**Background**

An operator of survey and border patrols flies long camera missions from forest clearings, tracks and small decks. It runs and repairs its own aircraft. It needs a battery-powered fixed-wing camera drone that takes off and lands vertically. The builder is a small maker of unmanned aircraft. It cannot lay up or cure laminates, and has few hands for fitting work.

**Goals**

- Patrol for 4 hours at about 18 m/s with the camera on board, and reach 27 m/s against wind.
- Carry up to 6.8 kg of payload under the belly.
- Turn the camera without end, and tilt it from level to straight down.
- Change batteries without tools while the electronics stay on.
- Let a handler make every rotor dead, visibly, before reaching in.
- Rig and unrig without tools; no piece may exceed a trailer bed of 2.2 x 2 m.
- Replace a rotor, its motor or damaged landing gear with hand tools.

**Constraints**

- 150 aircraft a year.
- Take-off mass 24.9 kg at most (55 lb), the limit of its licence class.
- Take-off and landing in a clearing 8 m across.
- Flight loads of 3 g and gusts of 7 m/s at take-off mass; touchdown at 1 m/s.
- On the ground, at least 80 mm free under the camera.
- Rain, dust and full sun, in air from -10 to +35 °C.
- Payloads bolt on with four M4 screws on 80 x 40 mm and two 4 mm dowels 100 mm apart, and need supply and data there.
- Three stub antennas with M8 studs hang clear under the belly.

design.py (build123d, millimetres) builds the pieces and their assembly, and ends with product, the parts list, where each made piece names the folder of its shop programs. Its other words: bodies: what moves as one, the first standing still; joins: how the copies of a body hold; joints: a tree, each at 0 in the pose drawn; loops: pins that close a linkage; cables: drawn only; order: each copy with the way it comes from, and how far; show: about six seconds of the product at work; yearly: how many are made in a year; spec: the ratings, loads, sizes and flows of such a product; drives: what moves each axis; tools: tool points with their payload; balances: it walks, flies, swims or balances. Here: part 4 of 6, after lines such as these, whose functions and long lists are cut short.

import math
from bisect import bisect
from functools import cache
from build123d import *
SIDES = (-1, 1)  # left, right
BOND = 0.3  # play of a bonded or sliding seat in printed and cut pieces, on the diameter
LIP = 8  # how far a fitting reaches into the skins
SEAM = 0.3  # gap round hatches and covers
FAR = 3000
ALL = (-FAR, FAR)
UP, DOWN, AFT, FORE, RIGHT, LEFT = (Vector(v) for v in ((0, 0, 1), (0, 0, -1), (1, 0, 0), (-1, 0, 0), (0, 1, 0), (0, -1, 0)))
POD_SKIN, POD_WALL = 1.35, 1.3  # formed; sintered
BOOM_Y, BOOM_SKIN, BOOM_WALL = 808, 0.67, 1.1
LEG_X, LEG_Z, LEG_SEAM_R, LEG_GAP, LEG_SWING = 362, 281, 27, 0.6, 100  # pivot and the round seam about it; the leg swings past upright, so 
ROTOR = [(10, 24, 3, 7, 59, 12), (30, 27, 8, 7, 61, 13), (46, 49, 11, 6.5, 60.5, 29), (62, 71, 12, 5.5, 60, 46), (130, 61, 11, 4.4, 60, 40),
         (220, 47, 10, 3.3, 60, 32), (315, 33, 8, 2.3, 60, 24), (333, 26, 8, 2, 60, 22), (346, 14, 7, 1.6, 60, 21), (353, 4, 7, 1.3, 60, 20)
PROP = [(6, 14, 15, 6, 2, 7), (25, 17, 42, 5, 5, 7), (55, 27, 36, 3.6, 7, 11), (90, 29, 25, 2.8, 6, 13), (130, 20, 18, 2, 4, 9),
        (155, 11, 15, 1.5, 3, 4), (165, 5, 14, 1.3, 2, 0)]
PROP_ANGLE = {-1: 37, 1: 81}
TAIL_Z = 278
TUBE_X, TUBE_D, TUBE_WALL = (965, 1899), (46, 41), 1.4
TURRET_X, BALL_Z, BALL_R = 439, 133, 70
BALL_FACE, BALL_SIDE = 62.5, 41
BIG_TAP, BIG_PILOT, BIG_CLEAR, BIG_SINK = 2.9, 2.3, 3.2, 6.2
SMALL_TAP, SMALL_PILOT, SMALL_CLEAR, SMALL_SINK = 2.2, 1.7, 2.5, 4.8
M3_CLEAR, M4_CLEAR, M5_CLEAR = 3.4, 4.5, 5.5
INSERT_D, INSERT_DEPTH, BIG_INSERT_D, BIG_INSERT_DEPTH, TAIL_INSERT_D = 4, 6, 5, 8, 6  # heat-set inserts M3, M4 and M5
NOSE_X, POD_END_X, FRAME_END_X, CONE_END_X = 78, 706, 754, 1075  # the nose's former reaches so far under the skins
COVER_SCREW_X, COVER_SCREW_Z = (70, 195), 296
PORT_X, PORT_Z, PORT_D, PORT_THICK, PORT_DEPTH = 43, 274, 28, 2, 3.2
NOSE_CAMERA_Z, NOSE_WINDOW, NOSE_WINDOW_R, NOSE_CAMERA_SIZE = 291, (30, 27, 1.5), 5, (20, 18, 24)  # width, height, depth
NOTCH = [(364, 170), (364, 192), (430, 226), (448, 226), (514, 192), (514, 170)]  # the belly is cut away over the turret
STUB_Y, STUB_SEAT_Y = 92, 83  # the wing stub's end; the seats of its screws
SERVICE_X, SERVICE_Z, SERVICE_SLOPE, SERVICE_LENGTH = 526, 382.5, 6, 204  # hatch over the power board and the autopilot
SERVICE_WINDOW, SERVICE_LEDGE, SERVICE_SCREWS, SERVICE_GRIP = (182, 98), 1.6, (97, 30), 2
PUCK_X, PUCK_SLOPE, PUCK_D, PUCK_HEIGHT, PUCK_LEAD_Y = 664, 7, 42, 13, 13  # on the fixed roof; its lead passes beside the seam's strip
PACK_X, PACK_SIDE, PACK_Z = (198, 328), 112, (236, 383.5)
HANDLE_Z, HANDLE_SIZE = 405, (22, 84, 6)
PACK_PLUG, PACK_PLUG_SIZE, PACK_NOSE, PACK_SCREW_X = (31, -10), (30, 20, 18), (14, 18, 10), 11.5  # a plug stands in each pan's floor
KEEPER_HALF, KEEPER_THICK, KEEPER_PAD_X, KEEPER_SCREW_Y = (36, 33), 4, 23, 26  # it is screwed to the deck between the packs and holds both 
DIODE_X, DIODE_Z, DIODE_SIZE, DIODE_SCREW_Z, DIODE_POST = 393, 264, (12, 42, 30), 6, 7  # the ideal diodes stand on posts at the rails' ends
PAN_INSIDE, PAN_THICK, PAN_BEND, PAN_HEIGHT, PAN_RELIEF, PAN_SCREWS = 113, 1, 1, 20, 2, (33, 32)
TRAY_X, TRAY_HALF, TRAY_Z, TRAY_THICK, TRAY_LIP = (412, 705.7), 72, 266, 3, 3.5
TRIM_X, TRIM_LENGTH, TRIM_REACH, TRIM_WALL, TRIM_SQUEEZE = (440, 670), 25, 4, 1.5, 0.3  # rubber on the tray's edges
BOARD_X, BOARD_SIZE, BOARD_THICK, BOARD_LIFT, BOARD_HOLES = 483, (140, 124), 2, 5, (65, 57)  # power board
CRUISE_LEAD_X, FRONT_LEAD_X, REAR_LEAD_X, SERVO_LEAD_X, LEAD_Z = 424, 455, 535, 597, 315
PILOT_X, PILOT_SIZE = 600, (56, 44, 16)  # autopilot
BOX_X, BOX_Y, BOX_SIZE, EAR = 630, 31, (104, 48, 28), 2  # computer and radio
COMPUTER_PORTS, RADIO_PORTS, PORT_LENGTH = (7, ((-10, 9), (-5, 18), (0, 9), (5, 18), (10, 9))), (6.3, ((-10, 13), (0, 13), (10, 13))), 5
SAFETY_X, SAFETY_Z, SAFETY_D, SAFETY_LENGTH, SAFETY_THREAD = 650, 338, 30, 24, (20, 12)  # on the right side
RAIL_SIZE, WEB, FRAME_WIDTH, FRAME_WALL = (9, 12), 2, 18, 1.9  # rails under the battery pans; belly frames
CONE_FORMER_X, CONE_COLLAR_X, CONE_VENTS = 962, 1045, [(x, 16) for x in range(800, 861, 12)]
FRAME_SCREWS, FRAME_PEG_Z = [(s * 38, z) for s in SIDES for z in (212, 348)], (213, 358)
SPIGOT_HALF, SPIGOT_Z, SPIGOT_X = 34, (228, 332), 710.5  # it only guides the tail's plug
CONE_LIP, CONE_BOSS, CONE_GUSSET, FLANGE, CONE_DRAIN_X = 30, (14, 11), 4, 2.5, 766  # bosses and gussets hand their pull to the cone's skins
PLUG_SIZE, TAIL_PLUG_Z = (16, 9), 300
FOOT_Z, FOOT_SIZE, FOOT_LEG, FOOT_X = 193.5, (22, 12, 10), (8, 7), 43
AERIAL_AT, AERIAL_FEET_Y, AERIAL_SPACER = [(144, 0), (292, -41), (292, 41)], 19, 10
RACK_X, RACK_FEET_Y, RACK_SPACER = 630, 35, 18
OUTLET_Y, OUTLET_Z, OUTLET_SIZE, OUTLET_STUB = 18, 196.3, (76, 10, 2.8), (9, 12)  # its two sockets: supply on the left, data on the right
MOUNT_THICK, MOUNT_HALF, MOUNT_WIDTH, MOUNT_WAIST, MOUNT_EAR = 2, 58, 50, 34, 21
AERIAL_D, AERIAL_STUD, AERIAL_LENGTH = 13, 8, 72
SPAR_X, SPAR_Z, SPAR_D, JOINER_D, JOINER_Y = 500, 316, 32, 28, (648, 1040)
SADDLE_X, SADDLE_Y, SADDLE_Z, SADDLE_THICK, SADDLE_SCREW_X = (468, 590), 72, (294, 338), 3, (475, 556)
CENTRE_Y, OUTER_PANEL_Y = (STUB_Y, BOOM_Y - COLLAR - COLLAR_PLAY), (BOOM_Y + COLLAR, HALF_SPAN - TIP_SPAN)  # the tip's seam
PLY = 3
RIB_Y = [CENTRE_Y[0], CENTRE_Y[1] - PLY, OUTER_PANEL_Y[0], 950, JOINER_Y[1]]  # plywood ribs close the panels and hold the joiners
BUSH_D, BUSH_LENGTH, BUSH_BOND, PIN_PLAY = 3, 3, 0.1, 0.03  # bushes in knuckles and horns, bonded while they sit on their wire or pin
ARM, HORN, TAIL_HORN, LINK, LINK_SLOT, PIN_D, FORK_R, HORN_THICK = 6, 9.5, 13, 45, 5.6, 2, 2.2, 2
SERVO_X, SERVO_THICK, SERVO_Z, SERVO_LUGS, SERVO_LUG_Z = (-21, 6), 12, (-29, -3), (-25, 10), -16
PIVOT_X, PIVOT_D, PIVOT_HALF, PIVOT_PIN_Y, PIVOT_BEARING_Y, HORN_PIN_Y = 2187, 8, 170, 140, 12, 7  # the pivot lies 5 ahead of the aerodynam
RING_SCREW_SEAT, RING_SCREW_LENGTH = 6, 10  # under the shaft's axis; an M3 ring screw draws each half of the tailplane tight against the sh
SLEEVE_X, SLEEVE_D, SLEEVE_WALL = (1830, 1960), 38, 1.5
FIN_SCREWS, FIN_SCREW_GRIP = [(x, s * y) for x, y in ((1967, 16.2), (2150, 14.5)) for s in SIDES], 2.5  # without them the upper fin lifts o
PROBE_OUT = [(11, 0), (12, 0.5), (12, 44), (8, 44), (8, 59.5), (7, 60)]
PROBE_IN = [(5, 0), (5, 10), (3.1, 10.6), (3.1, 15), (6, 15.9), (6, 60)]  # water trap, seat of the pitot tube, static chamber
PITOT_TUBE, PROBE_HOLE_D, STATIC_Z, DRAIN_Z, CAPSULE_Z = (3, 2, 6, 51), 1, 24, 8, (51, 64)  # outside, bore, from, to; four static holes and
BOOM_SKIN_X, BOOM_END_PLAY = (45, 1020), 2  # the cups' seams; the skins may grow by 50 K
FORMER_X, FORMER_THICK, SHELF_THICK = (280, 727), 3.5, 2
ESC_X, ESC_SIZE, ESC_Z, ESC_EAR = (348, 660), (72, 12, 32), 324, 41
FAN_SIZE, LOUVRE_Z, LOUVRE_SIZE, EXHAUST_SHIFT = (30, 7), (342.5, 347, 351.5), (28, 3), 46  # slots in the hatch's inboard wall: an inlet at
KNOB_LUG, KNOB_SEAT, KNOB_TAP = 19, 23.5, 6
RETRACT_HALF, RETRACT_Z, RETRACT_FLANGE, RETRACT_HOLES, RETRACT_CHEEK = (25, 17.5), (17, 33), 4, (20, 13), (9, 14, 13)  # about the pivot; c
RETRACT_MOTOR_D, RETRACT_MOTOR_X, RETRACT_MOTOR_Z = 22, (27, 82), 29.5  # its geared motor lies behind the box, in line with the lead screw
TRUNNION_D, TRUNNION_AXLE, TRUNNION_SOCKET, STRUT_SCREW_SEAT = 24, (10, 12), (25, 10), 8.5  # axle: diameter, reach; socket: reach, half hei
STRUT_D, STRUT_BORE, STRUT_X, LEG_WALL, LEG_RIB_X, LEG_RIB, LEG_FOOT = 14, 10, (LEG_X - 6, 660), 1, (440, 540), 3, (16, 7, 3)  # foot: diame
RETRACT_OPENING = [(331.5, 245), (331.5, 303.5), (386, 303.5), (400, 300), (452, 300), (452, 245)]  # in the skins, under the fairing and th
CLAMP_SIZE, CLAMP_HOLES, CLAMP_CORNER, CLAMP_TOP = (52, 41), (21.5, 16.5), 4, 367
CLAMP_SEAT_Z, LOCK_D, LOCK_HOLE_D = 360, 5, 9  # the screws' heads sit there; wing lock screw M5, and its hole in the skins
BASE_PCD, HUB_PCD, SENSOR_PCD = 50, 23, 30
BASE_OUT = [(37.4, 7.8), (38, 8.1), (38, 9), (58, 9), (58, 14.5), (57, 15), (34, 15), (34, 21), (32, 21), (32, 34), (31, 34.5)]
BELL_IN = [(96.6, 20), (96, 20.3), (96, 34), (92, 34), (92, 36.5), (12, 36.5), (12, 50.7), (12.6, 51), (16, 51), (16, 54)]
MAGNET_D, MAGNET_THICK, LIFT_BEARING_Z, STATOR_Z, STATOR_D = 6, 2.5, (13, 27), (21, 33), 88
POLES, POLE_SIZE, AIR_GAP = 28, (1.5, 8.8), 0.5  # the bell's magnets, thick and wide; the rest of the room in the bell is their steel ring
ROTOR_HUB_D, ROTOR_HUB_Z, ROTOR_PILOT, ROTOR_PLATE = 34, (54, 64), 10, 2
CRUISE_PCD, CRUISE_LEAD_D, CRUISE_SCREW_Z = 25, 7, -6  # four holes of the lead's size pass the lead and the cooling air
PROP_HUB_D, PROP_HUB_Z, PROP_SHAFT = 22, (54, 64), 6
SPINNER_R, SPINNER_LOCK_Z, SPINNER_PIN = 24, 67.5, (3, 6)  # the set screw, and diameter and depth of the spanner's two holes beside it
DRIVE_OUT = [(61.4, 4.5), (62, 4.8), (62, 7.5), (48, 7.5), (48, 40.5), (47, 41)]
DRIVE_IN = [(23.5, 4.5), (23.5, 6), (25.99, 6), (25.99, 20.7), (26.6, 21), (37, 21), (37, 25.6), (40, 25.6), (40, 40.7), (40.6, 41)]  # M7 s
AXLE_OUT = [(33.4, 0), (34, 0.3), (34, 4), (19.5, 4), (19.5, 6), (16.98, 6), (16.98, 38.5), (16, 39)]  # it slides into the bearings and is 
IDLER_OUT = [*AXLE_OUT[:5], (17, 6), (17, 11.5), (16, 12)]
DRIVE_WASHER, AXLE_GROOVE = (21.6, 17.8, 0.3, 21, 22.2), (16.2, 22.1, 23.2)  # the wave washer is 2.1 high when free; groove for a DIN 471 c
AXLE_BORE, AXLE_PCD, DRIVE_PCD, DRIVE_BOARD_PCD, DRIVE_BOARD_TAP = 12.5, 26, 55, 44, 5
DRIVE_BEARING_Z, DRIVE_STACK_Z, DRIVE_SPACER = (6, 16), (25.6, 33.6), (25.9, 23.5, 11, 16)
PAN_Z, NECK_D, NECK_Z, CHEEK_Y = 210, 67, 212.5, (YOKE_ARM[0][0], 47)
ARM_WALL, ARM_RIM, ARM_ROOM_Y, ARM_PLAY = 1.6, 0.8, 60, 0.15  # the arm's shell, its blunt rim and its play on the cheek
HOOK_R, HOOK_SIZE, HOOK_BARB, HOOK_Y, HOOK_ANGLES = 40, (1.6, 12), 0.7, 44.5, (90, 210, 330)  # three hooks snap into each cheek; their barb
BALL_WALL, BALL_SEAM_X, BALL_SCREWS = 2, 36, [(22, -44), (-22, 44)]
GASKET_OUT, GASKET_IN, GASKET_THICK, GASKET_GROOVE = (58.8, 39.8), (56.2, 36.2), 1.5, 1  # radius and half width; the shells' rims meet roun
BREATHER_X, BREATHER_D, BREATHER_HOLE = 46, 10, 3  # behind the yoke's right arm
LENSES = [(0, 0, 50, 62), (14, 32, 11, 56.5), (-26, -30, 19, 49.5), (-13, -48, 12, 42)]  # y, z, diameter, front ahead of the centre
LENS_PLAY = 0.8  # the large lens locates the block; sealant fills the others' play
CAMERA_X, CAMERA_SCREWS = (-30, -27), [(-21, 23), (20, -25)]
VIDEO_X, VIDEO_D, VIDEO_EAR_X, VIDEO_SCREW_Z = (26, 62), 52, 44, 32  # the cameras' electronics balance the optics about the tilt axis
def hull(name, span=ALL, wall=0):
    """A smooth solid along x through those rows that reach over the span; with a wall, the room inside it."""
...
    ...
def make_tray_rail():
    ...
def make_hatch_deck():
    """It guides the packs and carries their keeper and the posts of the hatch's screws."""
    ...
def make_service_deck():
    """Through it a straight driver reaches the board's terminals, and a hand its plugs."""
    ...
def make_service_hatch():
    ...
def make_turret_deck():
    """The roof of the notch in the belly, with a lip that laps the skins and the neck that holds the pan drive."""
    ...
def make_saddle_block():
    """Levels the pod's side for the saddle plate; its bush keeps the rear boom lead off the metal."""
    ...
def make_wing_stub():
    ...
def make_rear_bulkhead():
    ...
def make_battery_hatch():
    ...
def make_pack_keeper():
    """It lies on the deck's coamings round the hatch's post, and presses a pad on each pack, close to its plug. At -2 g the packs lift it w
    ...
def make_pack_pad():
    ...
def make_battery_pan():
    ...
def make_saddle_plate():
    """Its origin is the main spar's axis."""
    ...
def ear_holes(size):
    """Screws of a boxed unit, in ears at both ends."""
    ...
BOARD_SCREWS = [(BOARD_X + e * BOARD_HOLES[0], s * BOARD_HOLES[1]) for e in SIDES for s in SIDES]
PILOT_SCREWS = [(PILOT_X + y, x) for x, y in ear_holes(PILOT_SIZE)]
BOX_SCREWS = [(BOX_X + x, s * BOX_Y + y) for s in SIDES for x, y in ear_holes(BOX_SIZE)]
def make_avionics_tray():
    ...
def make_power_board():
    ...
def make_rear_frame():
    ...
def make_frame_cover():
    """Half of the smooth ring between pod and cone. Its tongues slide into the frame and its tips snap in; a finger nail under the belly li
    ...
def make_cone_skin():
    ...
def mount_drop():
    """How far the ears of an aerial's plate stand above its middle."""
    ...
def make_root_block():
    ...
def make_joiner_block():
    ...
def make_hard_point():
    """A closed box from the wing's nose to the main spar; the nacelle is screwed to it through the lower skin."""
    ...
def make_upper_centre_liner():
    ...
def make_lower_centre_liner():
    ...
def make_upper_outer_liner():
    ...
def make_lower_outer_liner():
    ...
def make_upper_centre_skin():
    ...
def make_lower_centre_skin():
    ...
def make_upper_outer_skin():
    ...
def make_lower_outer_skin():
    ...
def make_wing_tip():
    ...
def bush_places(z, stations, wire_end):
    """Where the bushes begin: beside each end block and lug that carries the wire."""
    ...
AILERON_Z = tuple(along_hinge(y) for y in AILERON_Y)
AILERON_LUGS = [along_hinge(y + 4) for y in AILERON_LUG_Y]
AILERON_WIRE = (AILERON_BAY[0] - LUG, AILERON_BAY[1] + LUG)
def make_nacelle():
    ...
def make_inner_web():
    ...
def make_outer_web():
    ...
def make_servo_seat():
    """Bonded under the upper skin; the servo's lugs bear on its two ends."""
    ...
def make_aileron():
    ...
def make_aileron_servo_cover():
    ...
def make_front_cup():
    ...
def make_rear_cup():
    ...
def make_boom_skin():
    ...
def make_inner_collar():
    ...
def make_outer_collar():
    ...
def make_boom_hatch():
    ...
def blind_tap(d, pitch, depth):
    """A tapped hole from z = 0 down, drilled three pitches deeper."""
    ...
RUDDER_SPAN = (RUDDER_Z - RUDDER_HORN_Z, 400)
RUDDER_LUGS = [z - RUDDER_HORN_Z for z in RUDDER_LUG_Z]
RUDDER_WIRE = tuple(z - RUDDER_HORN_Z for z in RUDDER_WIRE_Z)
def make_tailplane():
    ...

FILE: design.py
def make_tailplane_horn():
    y = PIVOT_BEARING_Y
    with BuildPart() as horn:
        add(turned([(10.5, -y), (10.5, -y + 1), (13, -y + 2), (13, y - 2), (10.5, y - 1), (10.5, y)]))
        with BuildSketch():
            Polygon((-6, 0), (6, 0), (FORK_R + 0.6, TAIL_HORN), (-FORK_R - 0.6, TAIL_HORN), align=None)
            with Locations((0, TAIL_HORN)):
                Circle(FORK_R + 0.6)
                Circle((BUSH_D + BUSH_BOND) / 2, mode=Mode.SUBTRACT)
        extrude(amount=HORN_THICK / 2, both=True)
        Hole((PIVOT_D + 0.2) / 2)
        add(rod((0, -8, HORN_PIN_Y), (0, 8, HORN_PIN_Y), PIN_D + BOND), mode=Mode.SUBTRACT)
    return horn.part


def make_tail_sleeve():
    with BuildPart() as sleeve:
        with BuildSketch():
            Circle(SLEEVE_D / 2)
            Circle(SLEEVE_D / 2 - SLEEVE_WALL, mode=Mode.SUBTRACT)
        extrude(amount=SLEEVE_X[1] - SLEEVE_X[0])
    return sleeve.part


PROBE_HOLES = [*((Vector(x, y, 0), STATIC_Z) for x, y in circle_of(2, 4)), (Vector(-1, 0, 0), DRAIN_Z)]  # way out and place; -x is down


def make_air_probe():
    """A pitot-static probe: the tube in its middle takes the total pressure to the sensor, and the chamber round that tube the static one."""
    with BuildPart() as probe:
        add(turned(PROBE_OUT, PROBE_IN))
        add([peg((0, 0, z), way, PROBE_HOLE_D, PROBE_OUT[1][0]) for way, z in PROBE_HOLES], mode=Mode.SUBTRACT)
    return probe.part


# ---------------------------------------------------------------- turret (about the ball's centre; the ball looks along -x)
def drive_seat(place, depth=7.5):
    """Recess, bore and pilot holes for a drive housing."""
    flange, body, floor = DRIVE_OUT[1][0] + 0.6, DRIVE_OUT[3][0] + 0.3, DRIVE_OUT[2][1]
    return [place * turned([(flange, -2), (flange, floor), (body, floor), (body, 24)]), *(place * peg((x, y, floor), UP, BIG_PILOT, depth) for x, y in circle_of(DRIVE_PCD, 4, 45))]


def make_drive_housing():
    with BuildPart() as housing:
        add(turned(DRIVE_OUT, DRIVE_IN))
        add([peg((x, y, 0), UP, BIG_CLEAR, 9) for x, y in circle_of(DRIVE_PCD, 4, 45)], mode=Mode.SUBTRACT)
        add([Pos(x, y, DRIVE_OUT[-1][1]) * blind_tap(2, 0.4, DRIVE_BOARD_TAP) for x, y in circle_of(DRIVE_BOARD_PCD, 3)], mode=Mode.SUBTRACT)
    return housing.part


AXLE_SCREWS = circle_of(AXLE_PCD, 3, 90)


def axle(outside):
    with BuildPart() as pin:
        add(turned(outside, [(AXLE_BORE, 0), (AXLE_BORE, outside[-1][1])]))
        add([peg((x, y, -1), UP, 3, 6) for x, y in AXLE_SCREWS], mode=Mode.SUBTRACT)  # tapped M3
    return pin.part


def make_drive_axle():
    with BuildPart() as pin:
        add(axle(AXLE_OUT))
        add(turned([(20, z) for z in AXLE_GROOVE[1:]], [(AXLE_GROOVE[0], z) for z in AXLE_GROOVE[1:]]), mode=Mode.SUBTRACT)
    return pin.part


def make_idler_axle():
    return axle(IDLER_OUT)


def make_drive_spacer():
    return ring(*DRIVE_SPACER)


def yoke_arm(span, wall=0):
    return Rot(0, 0, 90) * slab("arm", span, wall)


def hooks(outline, play=0):
    """An outline of (radius less HOOK_R, y) about the tilt axis, as wide as a hook, at each hook's place."""
    half = HOOK_SIZE[1] / 2 + play
    hook = Solid.extrude(Face(Wire.make_polygon([(HOOK_R + r, y, -half) for r, y in outline])), UP * 2 * half)
    return [Rot(0, angle, 0) * hook for angle in HOOK_ANGLES]


YOKE_SEATS = [Pos(0, 0, PAN_Z - BALL_Z), TILT_SEAT, IDLER_SEAT]


def make_yoke():
    """The shoulder, and the two cheeks that carry the axles under the arms' shells."""
    inner, outer = CHEEK_Y
    flex, lip = -HOOK_SIZE[0] - HOOK_BARB - SEAM, HOOK_BARB + SEAM
    windows = hooks([(flex, inner - 1), (lip, inner - 1), (lip, HOOK_Y + 0.1), (0.1, HOOK_Y + 0.1), (0.1, outer + 1), (flex, outer + 1)], BOND / 2)
    cheek = yoke_arm((inner - 1, outer), ARM_WALL + ARM_PLAY) - [peg((0, inner + 2.5, 0), RIGHT, 68, 5), *windows]
    with BuildPart() as yoke:
        add(Rot(0, -90, 0) * hull("shoulder"))
        add(block(ALL, about(0, inner), ALL), mode=Mode.INTERSECT)
        add(barrel(BALL_R + 1, about(0, inner + 1)), mode=Mode.SUBTRACT)
        add([Rot(0, 0, turn) * cheek for turn in (0, 180)])
        add(YOKE_SEATS[0] * peg((0, 0, 0), UP, AXLE_OUT[1][0] + BOND, 5), mode=Mode.SUBTRACT)  # pilot of the pan axle
        for place in YOKE_SEATS:
            add([place * Pos(x, y, -2.5) * turned([(BIG_SINK, -7), (BIG_SINK, 0), (M3_CLEAR, 0), (M3_CLEAR, 3)]) for x, y in AXLE_SCREWS]
                + [place * peg((0, 0, 1), DOWN, AXLE_BORE, 9)], mode=Mode.SUBTRACT)
        with BuildSketch(Plane.YZ):  # the harness runs down the left arm
            Polygon((0, 60), (0, 75.5), (-14, 75), (-30, 70), (-43, 62), (-49, 52), (-49, 30), (-40, 30), align=None)
        extrude(amount=2.5, both=True, mode=Mode.SUBTRACT)
    return yoke.part


def make_yoke_cap():
    """The whole outside of an arm. Its rim lies in the gap beside the ball, through which a thin blade frees its hooks."""
    inner, tip = CHEEK_Y[0], CHEEK_Y[0] + SEAM
    barbed = [(-HOOK_SIZE[0], tip), (-SEAM, tip), (HOOK_BARB, HOOK_Y - 0.4), (HOOK_BARB, HOOK_Y), (0, HOOK_Y), (0, ARM_ROOM_Y), (-HOOK_SIZE[0], ARM_ROOM_Y)]
    outline = yoke_arm((inner + ARM_RIM, FAR)).faces().sort_by(Axis.Y)[0]
    with BuildPart() as cap:
        add(yoke_arm(ALL))
        extrude(outline, amount=BALL_R, both=True, mode=Mode.INTERSECT)
        add(hollowed(yoke_arm((inner - 1, ARM_ROOM_Y), ARM_WALL), *hooks(barbed)), mode=Mode.SUBTRACT)
    return cap.part


def seam_shape(size, x):
    """The ball's section at its seam, of that radius and half width."""
    return rod((x[0], 0, 0), (x[1], 0, 0), 2 * size[0]) & block(ALL, about(0, size[1]), ALL)


def ball_room(*inside):
    room, flange = barrel(BALL_R - BALL_WALL, about(0, BALL_SIDE - BALL_WALL)), block(about(BALL_SEAM_X, 2.5), about(0, BALL_R), about(0, BALL_R)) - seam_shape(GASKET_IN, ALL)
    return hollowed(room, flange, *(rod((BALL_SEAM_X - 10, y, z), (FAR, y, z), 9) for y, z in BALL_SCREWS), *(block((BALL_SEAM_X - 10, FAR), about(y, 1.5), (z, z * 2)) for y, z in BALL_SCREWS), *inside)


def make_ball_gasket():
    """Closed-cell foam, squeezed by a third."""
    with BuildPart() as gasket:
        with BuildSketch():
            Circle(GASKET_OUT[0] - BOND)
            Rectangle(2 * BALL_R, 2 * (GASKET_OUT[1] - BOND), mode=Mode.INTERSECT)
            add(Circle(GASKET_IN[0], mode=Mode.PRIVATE) & Rectangle(2 * BALL_R, 2 * GASKET_IN[1], mode=Mode.PRIVATE), mode=Mode.SUBTRACT)
        extrude(amount=GASKET_THICK)
    return gasket.part


def make_ball_front():
    inside = [block((-FAR, 3 - BALL_FACE), ALL, ALL), TILT_SEAT * peg((0, 0, 0), UP, NECK_D, 15.5), IDLER_SEAT * turned([(40, 0), (40, 7), (32, 7), (32, 13)]),
              *(rod((-FAR, y, z), (6 - front, y, z), d + 4) for y, z, d, front in LENSES), *(rod((-FAR, y, z), (CAMERA_X[0], y, z), 8) for y, z in CAMERA_SCREWS)]
    with BuildPart() as shell:
        add(barrel(BALL_R, about(0, BALL_SIDE)))
        add(ball_room(*inside), mode=Mode.SUBTRACT)
        add(block((-BALL_FACE, BALL_SEAM_X), ALL, ALL), mode=Mode.INTERSECT)
        add([*drive_seat(TILT_SEAT, 9), seam_shape(GASKET_OUT, (BALL_SEAM_X - GASKET_GROOVE, FAR)) - seam_shape(GASKET_IN, ALL)], mode=Mode.SUBTRACT)
        add(IDLER_SEAT * turned([(36, 0), (36, 5), (27, 5), (26 + BOND, 5.3), (26 + BOND, 11), (23, 11), (23, 14)]), mode=Mode.SUBTRACT)  # one 6803 bearing, bonded in line with the drive
        add([rod((-FAR, y, z), (CAMERA_X[0], y, z), d + (LENS_PLAY if k else BOND)) for k, (y, z, d, _) in enumerate(LENSES)], mode=Mode.SUBTRACT)  # each lens is sealed into its sleeve all round
        add([peg((CAMERA_X[0], y, z), FORE, BIG_PILOT, 9) for y, z in CAMERA_SCREWS] + [peg((BALL_SEAM_X, y, z), FORE, BIG_PILOT, 9) for y, z in BALL_SCREWS], mode=Mode.SUBTRACT)
    return shell.part


def make_ball_back():
    with BuildPart() as shell:
        add(barrel(BALL_R, about(0, BALL_SIDE)))
        add(ball_room(*(rod((VIDEO_EAR_X, 0, s * VIDEO_SCREW_Z), (FAR, 0, s * VIDEO_SCREW_Z), 8) for s in SIDES)), mode=Mode.SUBTRACT)
        add([*(peg((VIDEO_EAR_X, 0, s * VIDEO_SCREW_Z), AFT, BIG_PILOT, 9) for s in SIDES), peg((BREATHER_X, BALL_SIDE, 0), LEFT, BREATHER_HOLE, BALL_WALL + 1)], mode=Mode.SUBTRACT)
        add(block((BALL_SEAM_X, FAR), ALL, ALL), mode=Mode.INTERSECT)
        add([facing((BALL_SEAM_X + 2.5, y, z), AFT) * turned([(BIG_CLEAR, -4), (BIG_CLEAR, 0), (BIG_SINK, 0), (BIG_SINK, 40)]) for y, z in BALL_SCREWS], mode=Mode.SUBTRACT)
    return shell.part


# ---------------------------------------------------------------- the left side
def make_left_tray_rail():
    return mirror(make_tray_rail(), Plane.XZ)


def make_left_saddle_block():
    return mirror(make_saddle_block(), Plane.XZ)


def make_left_wing_stub():
    return mirror(make_wing_stub(), Plane.XZ)


def make_left_frame_cover():
    return mirror(make_frame_cover(), Plane.XZ)


def make_left_cone_skin():
    return mirror(make_cone_skin(), Plane.XZ)


def make_left_upper_centre_skin():
    return mirror(make_upper_centre_skin(), Plane.XZ)


def make_left_lower_centre_skin():
    return mirror(make_lower_centre_skin(), Plane.XZ)


def make_left_upper_outer_skin():
    return mirror(make_upper_outer_skin(), Plane.XZ)


def make_left_lower_outer_skin():
    return mirror(make_lower_outer_skin(), Plane.XZ)


def make_left_upper_centre_liner():
    return mirror(make_upper_centre_liner(), Plane.XZ)


def make_left_lower_centre_liner():
    return mirror(make_lower_centre_liner(), Plane.XZ)


def make_left_upper_outer_liner():
    return mirror(make_upper_outer_liner(), Plane.XZ)


def make_left_lower_outer_liner():
    return mirror(make_lower_outer_liner(), Plane.XZ)


def make_left_wing_tip():
    return mirror(make_wing_tip(), Plane.XZ)


def make_left_root_block():
    return mirror(make_root_block(), Plane.XZ)


def make_left_joiner_block():
    return mirror(make_joiner_block(), Plane.XZ)


def make_left_hard_point():
    return mirror(make_hard_point(), Plane.XZ)


def make_left_nacelle():
    return mirror(make_nacelle(), Plane.XZ)


def make_left_inner_web():
    return mirror(make_inner_web(), Plane.XZ)


def make_left_outer_web():
    return mirror(make_outer_web(), Plane.XZ)


def make_left_servo_seat():
    return mirror(make_servo_seat(), Plane.XZ)


def make_left_aileron():
    return mirror(make_aileron(), Plane.XZ)


def make_left_aileron_servo_cover():
    return mirror(make_aileron_servo_cover(), Plane.XZ)


def make_left_boom_skin():
    return mirror(make_boom_skin(), Plane.XZ)


def make_left_front_cup():
    return mirror(make_front_cup(), Plane.XZ)


def make_left_rear_cup():
    return mirror(make_rear_cup(), Plane.XZ)


def make_left_inner_collar():
    return mirror(make_inner_collar(), Plane.XZ)


def make_left_outer_collar():
    return mirror(make_outer_collar(), Plane.XZ)


def make_left_boom_hatch():
    return mirror(make_boom_hatch(), Plane.XZ)


def make_left_tailplane():
    return mirror(make_tailplane(), Plane.XZ)


def hexagon(across, z, depth):
    return Solid.extrude(Face(Wire.make_polygon([(x, y, z) for x, y in circle_of(across / math.cos(math.pi / 6), 6)])), UP * depth)


def cap_screw(d, length):
    """ISO 4762"""
    head, key = {2: (3.8, 1.5), 3: (5.5, 2.5), 4: (7, 3)}[d]
    return turned([(0.8 * d, -length), (d, 0.12 * d - length), (d, 0), (head, 0), (head, 0.9 * d), (head - 0.2 * d, d)]) - hexagon(key, 0.45 * d, d)


def button_screw(length):
    """ISO 7380, M3"""
    return turned([(2.4, -length), (3, 0.3 - length), (3, 0), (5.7, 0), (5.7, 0.25), (4.9, 1), (2.8, 1.65)]) - hexagon(2, 0.6, 2)


def countersunk_screw(d, length):
    """ISO 10642"""
    return turned([(0.8 * d, -length), (d, 0.1 * d - length), (d, -0.62 * d), (2.24 * d, 0)]) - hexagon({3: 2, 4: 2.5}[d], -0.44 * d, d)


def set_screw(length):
    """ISO 4026, M3"""
    return turned([(2.3, -length), (3, 0.35 - length), (3, 0)]) - hexagon(1.5, -2, 3)


def tapping_screw(d, length):
    head, high = 1.9 * d, 0.83 * d
    screw = turned([(0.2 * d, -length), (d, 0.8 * d - length), (d, 0), (head, 0), (head, 0.55 * high), (0.65 * head, high)])
    return screw - [Rot(0, 0, a) * block(about(0, 0.45 * d), about(0, 0.12 * d), (0.45 * high, d)) for a in (0, 90)]


def thumb_screw(d, length):
    """DIN 464"""
    high, knurl = 2 * d + 1.5, d - 0.5
    with BuildPart() as screw:
        add(turned([(0.8 * d, -length), (d, 0.1 * d - length), (d, 0), (2 * d, 0), (2 * d, high - knurl), (4 * d - 0.6, high - knurl), (4 * d, high - knurl + 0.3), (4 * d, high - 0.3), (4 * d - 0.6, high)]))
        with Locations((0, 0, high - knurl / 2)), PolarLocations(2 * d, 20):
            Box(0.6, 0.6, knurl, rotation=(0, 0, 45), mode=Mode.SUBTRACT)
    return screw.part


LOCK_LENGTH = 40


def lock_screw():
    """A flat knurled head on a collar; the washer under the collar is captive and takes 1 of the shank."""
    with BuildPart() as screw:
        add(turned([(4, 1 - LOCK_LENGTH), (LOCK_D, 1.5 - LOCK_LENGTH), (LOCK_D, 0), (8, 0), (8, 4), (19.4, 4), (20, 4.3), (20, 7.7), (19.4, 8)]))
        with Locations((0, 0, 6)), PolarLocations(10, 24):
            Box(0.6, 0.6, 4, rotation=(0, 0, 45), mode=Mode.SUBTRACT)
    return screw.part


KNOB_TAPS = [((0, s * KNOB_LUG, 0), (0, s * (KNOB_LUG - KNOB_TAP), 0)) for s in SIDES]


def retract_case():
    """Lead screw, slider and locks lie in the box over the two cheeks, motor and gearhead in the tube behind it. Its origin is on the pivot."""
    (length, width), (low, high), (inside, outside, radius) = RETRACT_HALF, RETRACT_Z, RETRACT_CHEEK
    with BuildPart() as case:
        with BuildSketch(Plane.XY.offset(low)):
            RectangleRounded(2 * length, 2 * width, 3)
        extrude(amount=high - low)
        for s in SIDES:
            add([block(about(0, radius), (s * inside, s * outside), (0, low)), rod((0, s * inside, 0), (0, s * outside, 0), 2 * radius), rod((0, s * inside, 0), (0, s * KNOB_LUG, 0), 14)])
        add([block((x - math.copysign(4.5, x), 2 * x), (y - math.copysign(4.5, y), 2 * y), (low, high - RETRACT_FLANGE)) for x, y in RETRACT_SCREWS], mode=Mode.SUBTRACT)
        add([*(peg((x, y, low), UP, M4_CLEAR, high) for x, y in RETRACT_SCREWS), *(rod(*ends, 3) for ends in KNOB_TAPS)], mode=Mode.SUBTRACT)
        add(rod(*((0, s * (TRUNNION_AXLE[1] + 0.2), 0) for s in SIDES), TRUNNION_AXLE[0] + 0.06), mode=Mode.SUBTRACT)
        add([block((length - 1, RETRACT_MOTOR_X[0] + 1), about(0, inside - 1), (low + 5, high)), rod(*((x, 0, RETRACT_MOTOR_Z) for x in RETRACT_MOTOR_X), RETRACT_MOTOR_D)])
    return case.part


STRUT_TAP = ((0, 0, STRUT_D / 2), (0, 0, TRUNNION_D / 2))


def retract_trunnion():
    """The strut's socket looks along x; a screw crosses it on the pivot, where the strut bends least."""
    half, (reach, high) = RETRACT_CHEEK[0] - 0.1, TRUNNION_SOCKET
    depth = LEG_X - STRUT_X[0] + reach
    with BuildPart() as trunnion:
        add([rod(*((0, s * y, 0) for s in SIDES), d) for d, y in ((TRUNNION_D, half), TRUNNION_AXLE)])
        add(duct((0, reach), about(0, half), about(0, high), 6))
        add(facing((STRUT_X[0] - LEG_X, 0, 0), AFT) * turned([(STRUT_D + 0.06, 0), (STRUT_D + 0.06, depth - 0.5), (STRUT_D + 2, depth + 0.5)]), mode=Mode.SUBTRACT)
        add([facing((0, 0, -STRUT_SCREW_SEAT), DOWN) * turned([(M3_CLEAR, -4), (M3_CLEAR, 0), (BIG_SINK, 0), (BIG_SINK, 6)]), peg((0, 0, 0), UP, 3, TRUNNION_D)], mode=Mode.SUBTRACT)
    return trunnion.part


def leg_foot():
    d, height, under = LEG_FOOT
    return turned([(d, 0), (d, height - 2), (d - 3, height)], [(BIG_CLEAR, 0), (BIG_CLEAR, under), (BIG_SINK + 0.6, under), (BIG_SINK + 0.6, height)])


DIODE_SCREWS = [(s * PAN_SCREWS[1], DIODE_Z + e * DIODE_SCREW_Z) for s in SIDES for e in SIDES]


def diode_unit():
    """Potted on an aluminium plate; the packs' leads enter below, and leave for the board on top."""
    thick, width, height = DIODE_SIZE
    with BuildPart() as unit:
        with BuildSketch(Plane.YZ.offset(DIODE_X)):
            with Locations((0, DIODE_Z)):
                RectangleRounded(2 * PAN_SCREWS[1] + 9, height, 3)
            with Locations(*DIODE_SCREWS):
                Circle(BIG_CLEAR / 2, mode=Mode.SUBTRACT)
        extrude(amount=EAR)
        add(duct((DIODE_X + 1, DIODE_X + thick), about(0, width / 2), about(DIODE_Z, height / 2), 2))
    return unit.part


def thin_nut():
    """ISO 4035, M8"""
    return hexagon(13, 0, 4) - peg((0, 0, -1), UP, AERIAL_STUD, 6)


def inner_ring(bore, land, width):
    return ring(land, bore, 0, width)


def outer_ring(land, outside, width):
    """With its balls and seals."""
    lip = outside - 0.3 * (outside - land) - 0.6
    return turned([(outside - 0.6, 0), (outside, 0.3), (outside, width - 0.3), (outside - 0.6, width)], [(lip, 0), (lip, 0.3), (land + 0.1, 0.3), (land + 0.1, width - 0.3), (lip, width - 0.3), (lip, width)])


def circlip(groove, back, lug):
    """DIN 471, 1 thick, in a groove of that diameter; its width opposite the gap, and the height of its lugs."""
    with BuildPart() as clip:
        with BuildSketch():
            with Locations((0, 0.2 * back)):
                Circle(groove / 2 + 0.8 * back)
            with GridLocations(6.7, 1, 2, 1), Locations((0, -math.sqrt((groove / 2 + lug - 1.8) ** 2 - 3.35 ** 2))):
                Circle(1.8)
                Circle(0.85, mode=Mode.SUBTRACT)
            Circle(groove / 2, mode=Mode.SUBTRACT)
            Rectangle(3.3, groove, align=(Align.CENTER, Align.MAX), mode=Mode.SUBTRACT)
        extrude(amount=1)
    return clip.part


def wave_washer(outside, bore, sheet, low, high):
    """Three waves, at its working height."""
    wave = (high - low - sheet) / 2
    rims = [Edge.make_spline([(x, y, low + wave + wave * math.cos(math.radians(30 * k))) for k, (x, y) in enumerate(circle_of(d, 36))], periodic=True) for d in (bore, outside)]
    return Solid.extrude(Face.make_surface_from_curves(*rims), UP * sheet)


def carbon_tube(outside, bore, length, cross_holes=(), cross_d=0):
    """From z = 0; the cross holes take the wing's lock screws."""
    tube = ring(outside, bore, 0, length, min(0.4, (outside - bore) / 6))
    return tube - [rod((0, -outside, z), (0, outside, z), cross_d) for z in cross_holes] if cross_holes else tube

def tail_tube():
    (front, back), (wide, narrow) = TUBE_X, TUBE_D
    return turned([(wide - 1, front), (wide, front + 0.5), (wide, CONE_END_X), (narrow, back)],
                  [(wide - 2 * TUBE_WALL, front), (wide - 2 * TUBE_WALL, CONE_END_X), (SLEEVE_D + BOND, SLEEVE_X[0]), (SLEEVE_D + BOND, back)])


LEAD_STUB_R = 39


def lift_stator():
    """24 wound teeth on a carrier, with the gland of its leads."""
    low, high = STATOR_Z
    with BuildPart() as stator:
        add(ring(58, BASE_OUT[8][0] + 0.05, low, high))
        with Locations((0, 0, (low + high) / 2)):
            with PolarLocations(35, 24):
                Box(14, 6.4, high - low + 5)
            with PolarLocations(STATOR_D / 2 - 1.5, 24):
                Box(2.6, 8.6, high - low)
        add(peg((LEAD_STUB_R, 0, 8), UP, 6, low - 9))
    return stator.part


def magnet_ring():
    """Magnets with flat faces, whose backs follow the bore of a steel ring."""
    low, high = BELL_IN[1][1] + 0.2, BELL_IN[2][1]
    (thick, width), face = POLE_SIZE, STATOR_D / 2 + AIR_GAP
    with BuildPart() as rotor:
        add(ring(BELL_IN[1][0] - 0.05, 2 * (face + thick), low, high))
        with Locations((0, 0, (low + high) / 2)), PolarLocations(face + thick, POLES):
            Box(2 * thick, width, high - low - 1.5)
    return rotor.part


def two_blades(rows, hand, hub):
    with BuildPart() as propeller:
        add(hub)
        add([Rot(0, 0, turn) * blade(rows, hand) for turn in (0, 180)])
    return propeller.part


def lift_rotor(hand):
    holes = [peg((x, y, 0), UP, 3.2, 80) for x, y in circle_of(HUB_PCD, 4, 45)] + [peg((0, 0, 0), UP, ROTOR_PILOT, 80)]
    return two_blades(ROTOR, hand, ring(ROTOR_HUB_D, 0, *ROTOR_HUB_Z)) - holes - peg((0, 0, ROTOR_HUB_Z[1]), UP, ROTOR_HUB_D - 1, 5)


def propeller(hand):
    half = (PROP_HUB_Z[1] - PROP_HUB_Z[0]) / 2
    return two_blades(PROP, hand, ring(PROP_HUB_D, 0, -half, half)) - peg((0, 0, -10), UP, PROP_SHAFT + 0.1, 20)


def cruise_stator():
    holes = [peg((x, y, 3), UP, 3, 5) for x, y in circle_of(CRUISE_PCD, 4, 45)] + [peg((x, y, 3), UP, 6, 7) for x, y in circle_of(CRUISE_PCD + 3, 4, 180)[:3]]  # threads, vents
    return turned([(41.4, 3), (42, 3.3), (42, 10), (20, 10), (20, 13), (35, 13), (35, 38)], [(6.1, 3), (6.1, 38)]) - holes


def cruise_bell():
    with BuildPart() as bell:
        add(turned([(42, 11), (42, 41), (38, 45), (22, 47), (22, PROP_HUB_Z[0]), (PROP_SHAFT, PROP_HUB_Z[0]), (PROP_SHAFT, PROP_HUB_Z[1] + 6.5), (5, PROP_HUB_Z[1] + 7)],
                   [(36, 11), (36, 38.2), (6, 38.2), (6, 2.8), (8, 2.8), (8, 1.8), (0, 1.8), (0, PROP_HUB_Z[1] + 7)]))
        add([peg((x, y, 37), UP, 5, 12) for x, y in circle_of(29, 6)], mode=Mode.SUBTRACT)
    return bell.part


def servo_case():
    with BuildPart() as case:
        add(block(SERVO_X, about(0, SERVO_THICK / 2), SERVO_Z))
        chamfer(case.edges().filter_by(Axis.Z), 0.8)
        add(block((SERVO_LUGS[0] - 3, SERVO_LUGS[1] + 3), about(0, 1), about(SERVO_LUG_Z, 3.5)))
        add([peg((x, -2, SERVO_LUG_Z), RIGHT, SMALL_CLEAR, 4) for x in SERVO_LUGS] + [peg((0, 0, SERVO_Z[1]), DOWN, 4.06, 6)], mode=Mode.SUBTRACT)
    return case.part


def servo_output():
    with BuildPart() as output:
        with BuildSketch():
            Circle(3)
            SlotCenterPoint((ARM / 2, 0), (ARM, 0), 2 * FORK_R)
            with Locations((ARM, 0)):
                Circle((PIN_D + PIN_PLAY) / 2, mode=Mode.SUBTRACT)
        extrude(amount=HORN_THICK / 2, both=True)
        add(rod((0, 0, SERVO_Z[1] - 5.9), (0, 0, 2), 4))
    return output.part


def pushrod(length, offset=0):
    """A carbon rod with a clevis at each end, from the origin along x."""
    with BuildPart() as link:
        add(rod((9, 0, 0), (length - 9, 0, offset), 3))
        for at, way in ((Vector(), 1), (Vector(length, 0, offset), -1)):
            clevis = peg(at + DOWN * 2.3, UP, 2 * FORK_R, 4.6) + block((at.X, at.X + way * 11), about(0, FORK_R), about(at.Z, 2.3))
            add(clevis - block(about(at.X, 8), ALL, about(at.Z, HORN_THICK / 2 + 0.1)) - peg(at + DOWN * 3, UP, PIN_D, 6))
    return link.part


def ring_screw():
    """M3, turned by its ring; its head bears at z = 0."""
    loop = Solid.make_torus(7.5, 0.6, Plane((0, 0, 9.6), x_dir=UP, z_dir=Vector(1, 0.8, 0)))
    return turned([(2.4, -RING_SCREW_LENGTH), (3, 0.3 - RING_SCREW_LENGTH), (3, 0), (6, 0), (6, 3.5)]) + loop


def battery_pack():
    """24 pouch cells of 12 Ah (8.4 x 53 x 124, 115 g), 12 in series, stand in two stacks over their management board and fuse. 
    Its only socket looks down, and takes the charger too."""
    height, top, (width, length, bar) = PACK_Z[1] - PACK_Z[0], HANDLE_Z - PACK_Z[0], HANDLE_SIZE
    with BuildPart() as pack:
        with BuildSketch():
            RectangleRounded(PACK_SIDE, PACK_SIDE, 8)
        extrude(amount=height)
        chamfer(pack.edges().group_by(Axis.Z)[0], 2)
        add(duct(about(0, width / 2), about(0, length / 2), (height - 10, top), 8))
        add(duct(about(0, 35), about(0, length / 2 - bar), (height - 6, top - bar), 5), mode=Mode.SUBTRACT)  # four fingers pass under the handle
        add([block(ALL, about(s * PAN_SCREWS[1], 4), (0, 3)) for s in SIDES] + [Pos(*PACK_PLUG) * block(about(0, PACK_SCREW_X + 4), about(0, 4), (0, 3))], mode=Mode.SUBTRACT)  # screw heads
        add(Pos(*PACK_PLUG) * block(about(0, PACK_NOSE[0] / 2 + 0.1), about(0, PACK_NOSE[1] / 2 + 0.1), (0, PACK_NOSE[2])), mode=Mode.SUBTRACT)  # its socket
    return pack.part


PACK_PLUG_TAPS = [((e * PACK_SCREW_X, 0, -PAN_THICK), (e * PACK_SCREW_X, 0, -PAN_THICK - 7)) for e in SIDES]


def pack_plug():
    """Screwed under a pan's floor, whose top is z = 0; the pack is lowered onto its floating nose."""
    (length, width, height), (across, wide, high) = PACK_PLUG_SIZE, PACK_NOSE
    with BuildPart() as plug:
        with BuildSketch(Plane.XY.offset(-PAN_THICK)):
            RectangleRounded(across, wide, 2)
        extrude(amount=high + PAN_THICK)
        chamfer(plug.edges().group_by(Axis.Z)[-1], 1.5)
        add(block(about(0, length / 2), about(0, width / 2), (-PAN_THICK - height, -PAN_THICK)))
        add([rod(*ends, 3) for ends in PACK_PLUG_TAPS], mode=Mode.SUBTRACT)
    return plug.part


def payload_socket():
    length, width, height = OUTLET_SIZE
    return block(about(0, length / 2), about(0, width / 2), (-height, 0)) + peg((0, 0, 0), UP, *OUTLET_STUB) - block(about(0, 15), about(0, 3), (-height, -1))


def edge_trim():
    """A rubber U on a sheet's edge, open toward -y."""
    return block(about(0, TRIM_LENGTH / 2), (-TRIM_REACH, TRIM_WALL), about(0, TRAY_THICK / 2 + TRIM_WALL)) - block(ALL, (-FAR, 0), about(0, TRAY_THICK / 2))


def boxed(size, fins, ports=(0, ())):
    """A unit in an aluminium case that stands on the ears at its ends; its ports look along x."""
    length, width, height = size
    with BuildPart() as unit:
        with BuildSketch():
            RectangleRounded(length + 16, width, 3)
            with Locations(*ear_holes(size)):
                Circle(M3_CLEAR / 2, mode=Mode.SUBTRACT)
        extrude(amount=EAR)
        with BuildSketch():
            RectangleRounded(length, width, 3)
        extrude(amount=height)
        add(block(about(0, length / 2 - 3), ALL, (0, EAR / 2)), mode=Mode.SUBTRACT)
        if fins:
            with Locations((0, 0, height)), GridLocations(1, width / (fins + 1), 1, fins):
                Box(length, 3, 12, mode=Mode.SUBTRACT)
        for y, drop in ports[1]:
            add(peg((length / 2, y, drop), AFT, ports[0], PORT_LENGTH))
    return unit.part


def lift_controller():
    """Its fan, on the side toward -y, blows along the fins: the 22 W of hover leave it about 45 K over the air."""
    (length, width, height), (fan, thick) = ESC_SIZE, FAN_SIZE
    with BuildPart() as unit:
        add(block(about(0, length / 2), about(0, width / 2), (0, height)))
        add([block(ALL, (-FAR, 4 - width / 2), about(z, 1.25)) for z in range(4, height - 1, 4)], mode=Mode.SUBTRACT)
        add(block(about(0, ESC_EAR + 4), about(0, 4), (0, EAR)))
        add([peg((e * ESC_EAR, 0, 0), UP, BIG_CLEAR, EAR) for e in SIDES], mode=Mode.SUBTRACT)
        with BuildSketch(Plane.XZ.offset(width / 2)):
            with Locations((0, height / 2)):
                RectangleRounded(fan, fan, 3)
                Circle(fan / 2 - 1, mode=Mode.SUBTRACT)
                Circle(fan / 4)
        extrude(amount=thick)
    return unit.part


def field_socket():
    """Keyed by a pointed end."""
    length, width = PLUG_SIZE
    return block(about(0, length / 2), about(0, width / 2), (-12, 0)) - plug_nose(0.1)


def plug_nose(play):
    x, y = PLUG_SIZE[0] / 2 - 2 + play, PLUG_SIZE[1] / 2 - 1.7 + play
    return Solid.extrude(Face(Wire.make_polygon([(-x, -y, 0), (x - 1.5, -y, 0), (x, 0, 0), (x - 1.5, y, 0), (-x, y, 0)])), DOWN * (5 + play))


def field_plug():
    return block(about(0, PLUG_SIZE[0] / 2), about(0, PLUG_SIZE[1] / 2), (0, 10)) + plug_nose(0)


def safety_socket():
    return ring(SAFETY_D, 0, -SAFETY_LENGTH, 0) - peg((0, 0, 0), DOWN, SAFETY_THREAD[0], SAFETY_THREAD[1] + 2)


def safety_plug():
    """It is screwed home by its grip."""
    d, length = SAFETY_THREAD
    return turned([(d - 2, -length), (d, 1 - length), (d, 0), (d + 6, 0), (d + 6, 3)]) + (duct(about(0, 11), about(0, 2), (2, 12), 1) - block(about(0, 5), ALL, (5, 9)))


def aerial():
    """Its stud passes up through the plate at z = 0; the lead leaves its top."""
    return turned([(AERIAL_D - 1, -AERIAL_LENGTH), (AERIAL_D, 0.5 - AERIAL_LENGTH), (AERIAL_D, -57), (10, -57), (10, -15), (AERIAL_D, -15), (AERIAL_D, -6), (11, -5), (11, -2), (14, -2), (14, 0),
                   (AERIAL_STUD, 0), (AERIAL_STUD, 10), (7, 10), (7, 26)])


def aerial_sleeve():
    return ring(AERIAL_D, 10, -57, -15)


def nose_camera():
    """Its window lies on the nose's flat, and its square body keeps it upright."""
    width, height, thick = NOSE_WINDOW
    with BuildPart() as camera:
        with BuildSketch(Plane.YZ):
            RectangleRounded(width, height, NOSE_WINDOW_R)
        extrude(amount=-thick)
        chamfer(camera.faces().sort_by(Axis.X)[0].edges(), 0.5)
        add(camera_body())
    return camera.part


def drive_stator():
    low, high = DRIVE_STACK_Z
    return turned([(34, low - 3.6), (36.4, low - 2.4), (36.4, low), (39.4, low), (39.95, low + 0.3), (39.95, high), (36.4, high), (36.4, high + 2.4), (34, high + 3.6)],
                  [(27, low - 3.6), (27, low), (25.5, low), (25.5, high), (27, high), (27, high + 3.6)])


def drive_board():
    z = DRIVE_OUT[-1][1]
    with BuildPart() as board:
        with BuildSketch(Plane.XY.offset(z)):
            Circle(DRIVE_OUT[3][0] / 2)
            Circle(5.1 / 2, mode=Mode.SUBTRACT)
            with Locations(*circle_of(DRIVE_BOARD_PCD, 3)):
                Circle(2.2 / 2, mode=Mode.SUBTRACT)
        extrude(amount=1.6)
        add([block(about(-12, 4), about(0, 4), (z, z + 3)), block((8, 14), about(0, 6), (z, z + 5)), block(about(0, 2), about(10, 2), (z - 1, z + 1))])  # driver, socket, encoder
    return board.part


def camera_block():
    """Thermal, day, wide and low-light cameras on one plate."""
    with BuildPart() as cameras:
        with BuildSketch(Plane.YZ.offset(CAMERA_X[0])):
            Circle(LENSES[0][2] / 2)
            for y, z, d in [*((y, z, d) for y, z, d, _ in LENSES[1:]), *((y, z, 9) for y, z in CAMERA_SCREWS)]:
                SlotCenterPoint((y * 0.75, z * 0.75), (y, z), d)
            with Locations(*CAMERA_SCREWS):
                Circle(BIG_CLEAR / 2, mode=Mode.SUBTRACT)
        extrude(amount=CAMERA_X[1] - CAMERA_X[0])
        add([rod((-front, y, z), (CAMERA_X[0] + 1, y, z), d) for y, z, d, front in LENSES])
    return cameras.part


def video_unit():
    with BuildPart() as unit:
        with BuildSketch(Plane.YZ.offset(VIDEO_EAR_X - EAR)):
            SlotCenterPoint((0, 0), (0, VIDEO_SCREW_Z), 9)
            with GridLocations(1, 2 * VIDEO_SCREW_Z, 1, 2):
                Circle(BIG_CLEAR / 2, mode=Mode.SUBTRACT)
        extrude(amount=EAR)
        add(rod((VIDEO_X[0], 0, 0), (VIDEO_X[1], 0, 0), VIDEO_D))
    return unit.part


# ---------------------------------------------------------------- where the copies go
def both(place):
    """Left, then right."""
    return [sided(s, place) for s in SIDES]


def spread(places, spots, z, way=UP):
    """Screws at the same spots of several places."""
    return [place * facing((x, y, z), way) for place in places for x, y in spots]


def laid(a, b):
    """A tube from a toward b."""
    return Plane(a, z_dir=Vector(b) - Vector(a)).location


HERE = [Location()]
SPAR_HALF = OUTER_PANEL_Y[0]
WINGS = both(WING_AT)
CORNERS = [(s, end) for s in SIDES for end in (0, 1)]
LIFT = [sided(s, BOOM_AT * MOTOR_AT[end]) for s, end in CORNERS]
LEAD_TURN = [30 * s * (2 * end - 1) for s, end in CORNERS]  # the stator's leads look inboard
BOOMS, CLAMPS, CRUISE = both(BOOM_AT), both(Pos(SPAR_X, BOOM_Y, SPAR_Z)), both(CRUISE_AT)
PROPS = [place * Rot(0, 0, PROP_ANGLE[s]) for place, s in zip(CRUISE, SIDES)]
SPINNER_LOCKS = [place * facing((0, PROP_SHAFT / 2 + 8, SPINNER_LOCK_Z), RIGHT) for place in PROPS]
TRAY_TOP = TRAY_Z + TRAY_THICK
BOARD_TOP = TRAY_TOP + BOARD_LIFT + BOARD_THICK
FEET = [(x + end * FOOT_X, y, end) for x, y, end in AERIAL_FEET + RACK_FEET]
FOOT_SEAT = FOOT_Z - FOOT_SIZE[2]
AERIAL_SEAT = FOOT_SEAT - AERIAL_SPACER - MOUNT_THICK
AERIAL_Z = AERIAL_SEAT - mount_drop()
RACK_Z = FOOT_SEAT - RACK_SPACER - MOUNT_THICK
FIELD_PLUGS = [*both(WING_PLUG_AT), TAIL_PLUG_AT, *both(BOOM_PLUG_AT)]
STRAPS = [sided(s, place) for s in SIDES for place in STRAP_AT]
LEGS = [place * LEG_AT for place in BOOMS]
THUMB_SEATS = [*HATCH_SCREW_AT, *(place * facing((0, s * KNOB_SEAT, 0), RIGHT * s) for place in LEGS for s in SIDES), *(place * Pos(0, 0, KEEPER_THICK) for place in KEEPER_SCREW_AT)]
THUMB_INSERTS = [*(place * Pos(0, 0, -3) for place in HATCH_SCREW_AT), *KEEPER_SCREW_AT]
# Turret drives, pan then tilt: the housings' and the axles' frames
HOUSINGS, AXLES, IDLER = [PAN_AT, BALL_AT * TILT_SEAT], [PAN_AT, TURRET_AT * TILT_SEAT], TURRET_AT * IDLER_SEAT
CHEEKS = [TURRET_AT * Rot(0, 0, 180), TURRET_AT]


def linkage(hinge, servo, arm_turn, side=1, horn=HORN):
    """Places of servo, arm, pushrod and the two pins."""
    arm_at = servo * Rot(0, 0, arm_turn)
    pin = point(arm_at, ARM)
    link = Pos(pin) * Rot(0, 0, math.degrees(math.atan2(horn - pin.Y, -pin.X)))
    return [sided(side, hinge * place) for place in (Location(), servo, arm_at, link, arm_at * Pos(ARM, 0, -2.4), Pos(0, horn, -2.4))]


SURFACES = ["left aileron", "right aileron", "rudder", "tailplane"]
HINGES, SERVOS, ARMS, LINKS, ARM_PINS, HORN_PINS = zip(*(linkage(AILERON_AT, AILERON_SERVO, 90, s) for s in SIDES), linkage(RUDDER_AT, RUDDER_SERVO, 90),
                                                       linkage(PIVOT_AT, TAIL_SERVO, -90, horn=TAIL_HORN))
HINGE_BUSHES = [*(sided(s, AILERON_AT * Pos(0, 0, z + BUSH_LENGTH / 2)) for s in SIDES for z in bush_places(AILERON_Z, AILERON_LUGS, AILERON_WIRE[1])),
                *(RUDDER_AT * Pos(0, 0, z + BUSH_LENGTH / 2) for z in bush_places(RUDDER_SPAN, RUDDER_LUGS, RUDDER_WIRE[1]))]
OPEN_SIDE = [Plane(place).x_dir for place in ARMS]  # where each arm points, and each servo comes from


def servo_screws(k, seat):
    return [facing(point(SERVOS[k], x, 0, SERVO_LUG_Z) + OPEN_SIDE[k] * seat, OPEN_SIDE[k]) for x in SERVO_LUGS]


def pads(kind):
    return [Pos(x, y, FOOT_Z) * Rot(0, 0, 180 * (y < 0)) for x, y, _ in FEET[4:] if abs(y) == PAD_Y[kind]]


def rib_places(number):
    nose = wing_ends(RIB_Y[number - 1])[0]
    return [facing((nose.X, y, nose.Z), LEFT) for y in (-nose.Y, nose.Y + PLY)]


def copies(places, piece):
    return [place * piece for place in places]


# Seams that run from frame to frame; the three under the belly take one strip
BELLY_SEAM_X = (NOTCH[-1][0], BELLY_FRAMES[2][0] - FRAME_WIDTH / 2)
BELLY_STRIPS = [Pos(x - sum(BELLY_SEAM_X) / 2, 0, 0) for x in (AERIAL_AT[1][0], sum(BELLY_SEAM_X) / 2, RACK_X)]
ROOF_SEAM_X, CONE_SEAM_X = (SERVICE_X + SERVICE_LENGTH / 2 + 5, POD_END_X - LIP), (FRAME_END_X + CONE_LIP, CONE_FORMER_X)
BOOM_SEAM_X = (BOOM_SKIN_X[0] + LIP + BOOM_END_PLAY, FORMER_X[0]), (FORMER_X[1] + FORMER_THICK, BOOM_SKIN_X[1] - LIP - BOOM_END_PLAY)
KEEL_SEAM_X = (RETRACT_OPENING[-1][0], SPAR_X - CLAMP_SIZE[0] / 2), (SPAR_X + CLAMP_SIZE[0] / 2, FORMER_X[1])


if __name__ == "__main__":
    assembly = Compound(children=[
        make_pod_skin(),  # Pod skin-1
        make_left_pod_skin(),  # Left pod skin-1
        make_cover_frame(),  # Cover frame-1
        *copies([Pos(x, 0, 0) * Rot(0, 0, 90 - 90 * end) for x, end in BELLY_FRAMES], make_belly_frame()),  # Belly frame
        *copies([Pos(0, s * PAN_SCREWS[1], PAN_FLOOR) for s in SIDES], make_pan_rail()),  # Pan rail
        make_hatch_deck(),  # Hatch deck-1
        make_service_deck(),  # Service deck-1
        make_turret_deck(),  # Turret deck-1
        make_rear_bulkhead(),  # Rear bulkhead-1
        *copies(BELLY_STRIPS, seam_strip("pod", POD_SKIN, BELLY_SEAM_X, -1)),  # Belly strip
        seam_strip("pod", POD_SKIN, ROOF_SEAM_X, 1),  # Roof strip-1
        make_left_tray_rail(),  # Left tray rail-1
        make_tray_rail(),  # Tray rail-1
        make_left_saddle_block(),  # Left saddle block-1
        make_saddle_block(),  # Saddle block-1
        make_left_wing_stub(),  # Left wing stub-1
        make_wing_stub(),  # Wing stub-1
        make_nose(),  # Nose-1
        make_nose_cover(),  # Nose cover-1
        *copies([facing((x, s * (round(pod_side(x, COVER_SCREW_Z)) - 3.5), COVER_SCREW_Z), RIGHT * s) for x in COVER_SCREW_X for s in SIDES], tapping_screw(BIG_TAP, 9.5)),  # Cover screw
        *copies(both(PORT_AT * Pos(0, 0, -PORT_DEPTH)), make_port_window()),  # Port window
        Pos(0, 0, NOSE_CAMERA_Z) * nose_camera(),  # Nose camera-1
        make_battery_hatch(),  # Battery hatch-1
        make_service_hatch(),  # Service hatch-1
        *copies(spread(SERVICE_POSTS, [(0, 0)], SERVICE_GRIP), tapping_screw(BIG_TAP, 9.5)),  # Service screw
        PUCK_AT * turned([(PUCK_D, 0), (PUCK_D, PUCK_HEIGHT - 3), (PUCK_D - 6, PUCK_HEIGHT)]),  # Satellite antenna-1
        KEEPER_AT * make_pack_keeper(),  # Pack keeper-1
        *copies(PAD_AT, make_pack_pad()),  # Pack pad
        *copies(THUMB_SEATS, thumb_screw(3, 10)),  # Thumb screw
        *copies(THUMB_INSERTS + spread(HERE, FIN_SCREWS, TAIL_Z, DOWN), ring(INSERT_D, 3, -INSERT_DEPTH, 0, 0.1)),  # Insert
        *copies([place * Pos(0, 0, -PAN_THICK) for place in PACKS], make_battery_pan()),  # Battery pan
        *copies(spread(HERE, PAN_SCREW_AT, PACK_Z[0]), tapping_screw(BIG_TAP, 9.5)),  # Pan screw
        *copies(PACKS, battery_pack()),  # Battery pack
        *copies(PACK_PLUGS, pack_plug()),  # Pack plug
        *copies(spread(PACK_PLUGS, [(e * PACK_SCREW_X, 0) for e in SIDES], 0), button_screw(6)),  # Pack plug screw
        diode_unit(),  # Ideal diodes-1
        *copies([facing((DIODE_X + EAR, y, z), AFT) for y, z in DIODE_SCREWS], tapping_screw(BIG_TAP, 9.5)),  # Diode screw
        *copies([facing((SPAR_X, y, SPAR_Z), LEFT) for y in (SADDLE_THICK - SADDLE_Y, SADDLE_Y)], make_saddle_plate()),  # Saddle plate
        *copies([facing((x, s * STUB_SEAT_Y, LEAD_Z), RIGHT * s) for s in SIDES for x in SADDLE_SCREW_X], cap_screw(3, 14)),  # Saddle screw
        Pos(0, 0, TRAY_Z) * make_avionics_tray(),  # Avionics tray-1
        *copies([Pos(x, s * TRAY_HALF, TRAY_Z + TRAY_THICK / 2) * Rot(0, 0, 90 - 90 * s) for s in SIDES for x in TRIM_X], edge_trim()),  # Edge trim
        *copies(spread(HERE, BOARD_SCREWS, TRAY_TOP), ring(6, 3.2, 0, BOARD_LIFT, 0.2)),  # Board spacer
        Pos(BOARD_X, 0, TRAY_TOP + BOARD_LIFT) * make_power_board(),  # Power board-1
        *copies(spread(HERE, BOARD_SCREWS, BOARD_TOP), cap_screw(3, 10)),  # Board screw
        Pos(PILOT_X, 0, TRAY_TOP) * Rot(0, 0, 90) * boxed(PILOT_SIZE, 0),  # Autopilot-1
        facing((BOX_X, -BOX_Y, TRAY_Z), DOWN) * boxed(BOX_SIZE, 7, COMPUTER_PORTS),  # Mission computer-1
        facing((BOX_X, BOX_Y, TRAY_Z), DOWN) * boxed(BOX_SIZE, 5, RADIO_PORTS),  # Radio-1

        *copies(spread(HERE, PILOT_SCREWS, TRAY_TOP + EAR) + spread(HERE, BOX_SCREWS, TRAY_Z - EAR, DOWN), cap_screw(3, 5)),  # Unit screw
        SAFETY_AT * safety_socket(),  # Safety socket-1
        SAFETY_AT * safety_plug(),  # Safety plug-1
        make_rear_frame(),  # Rear frame-1
        make_left_frame_cover(),  # Left frame cover-1
        make_frame_cover(),  # Frame cover-1
        *copies([facing((SPIGOT_X - 0.5, y, z), AFT) for y, z in FRAME_SCREWS], cap_screw(4, 12)),  # Frame screw
        *copies([facing((POD_END_X, y, z), AFT) for y, z in FRAME_SCREWS] + spread(LEGS, RETRACT_SCREWS, RETRACT_Z[1], DOWN), ring(BIG_INSERT_D, 4, -BIG_INSERT_DEPTH, 0, 0.1)),  # Big insert
        *copies([facing((FRAME_END_X, y, z), FORE) for y, z in FRAME_SCREWS], ring(TAIL_INSERT_D, 5, -BIG_INSERT_DEPTH, 0, 0.1)),  # Tail insert
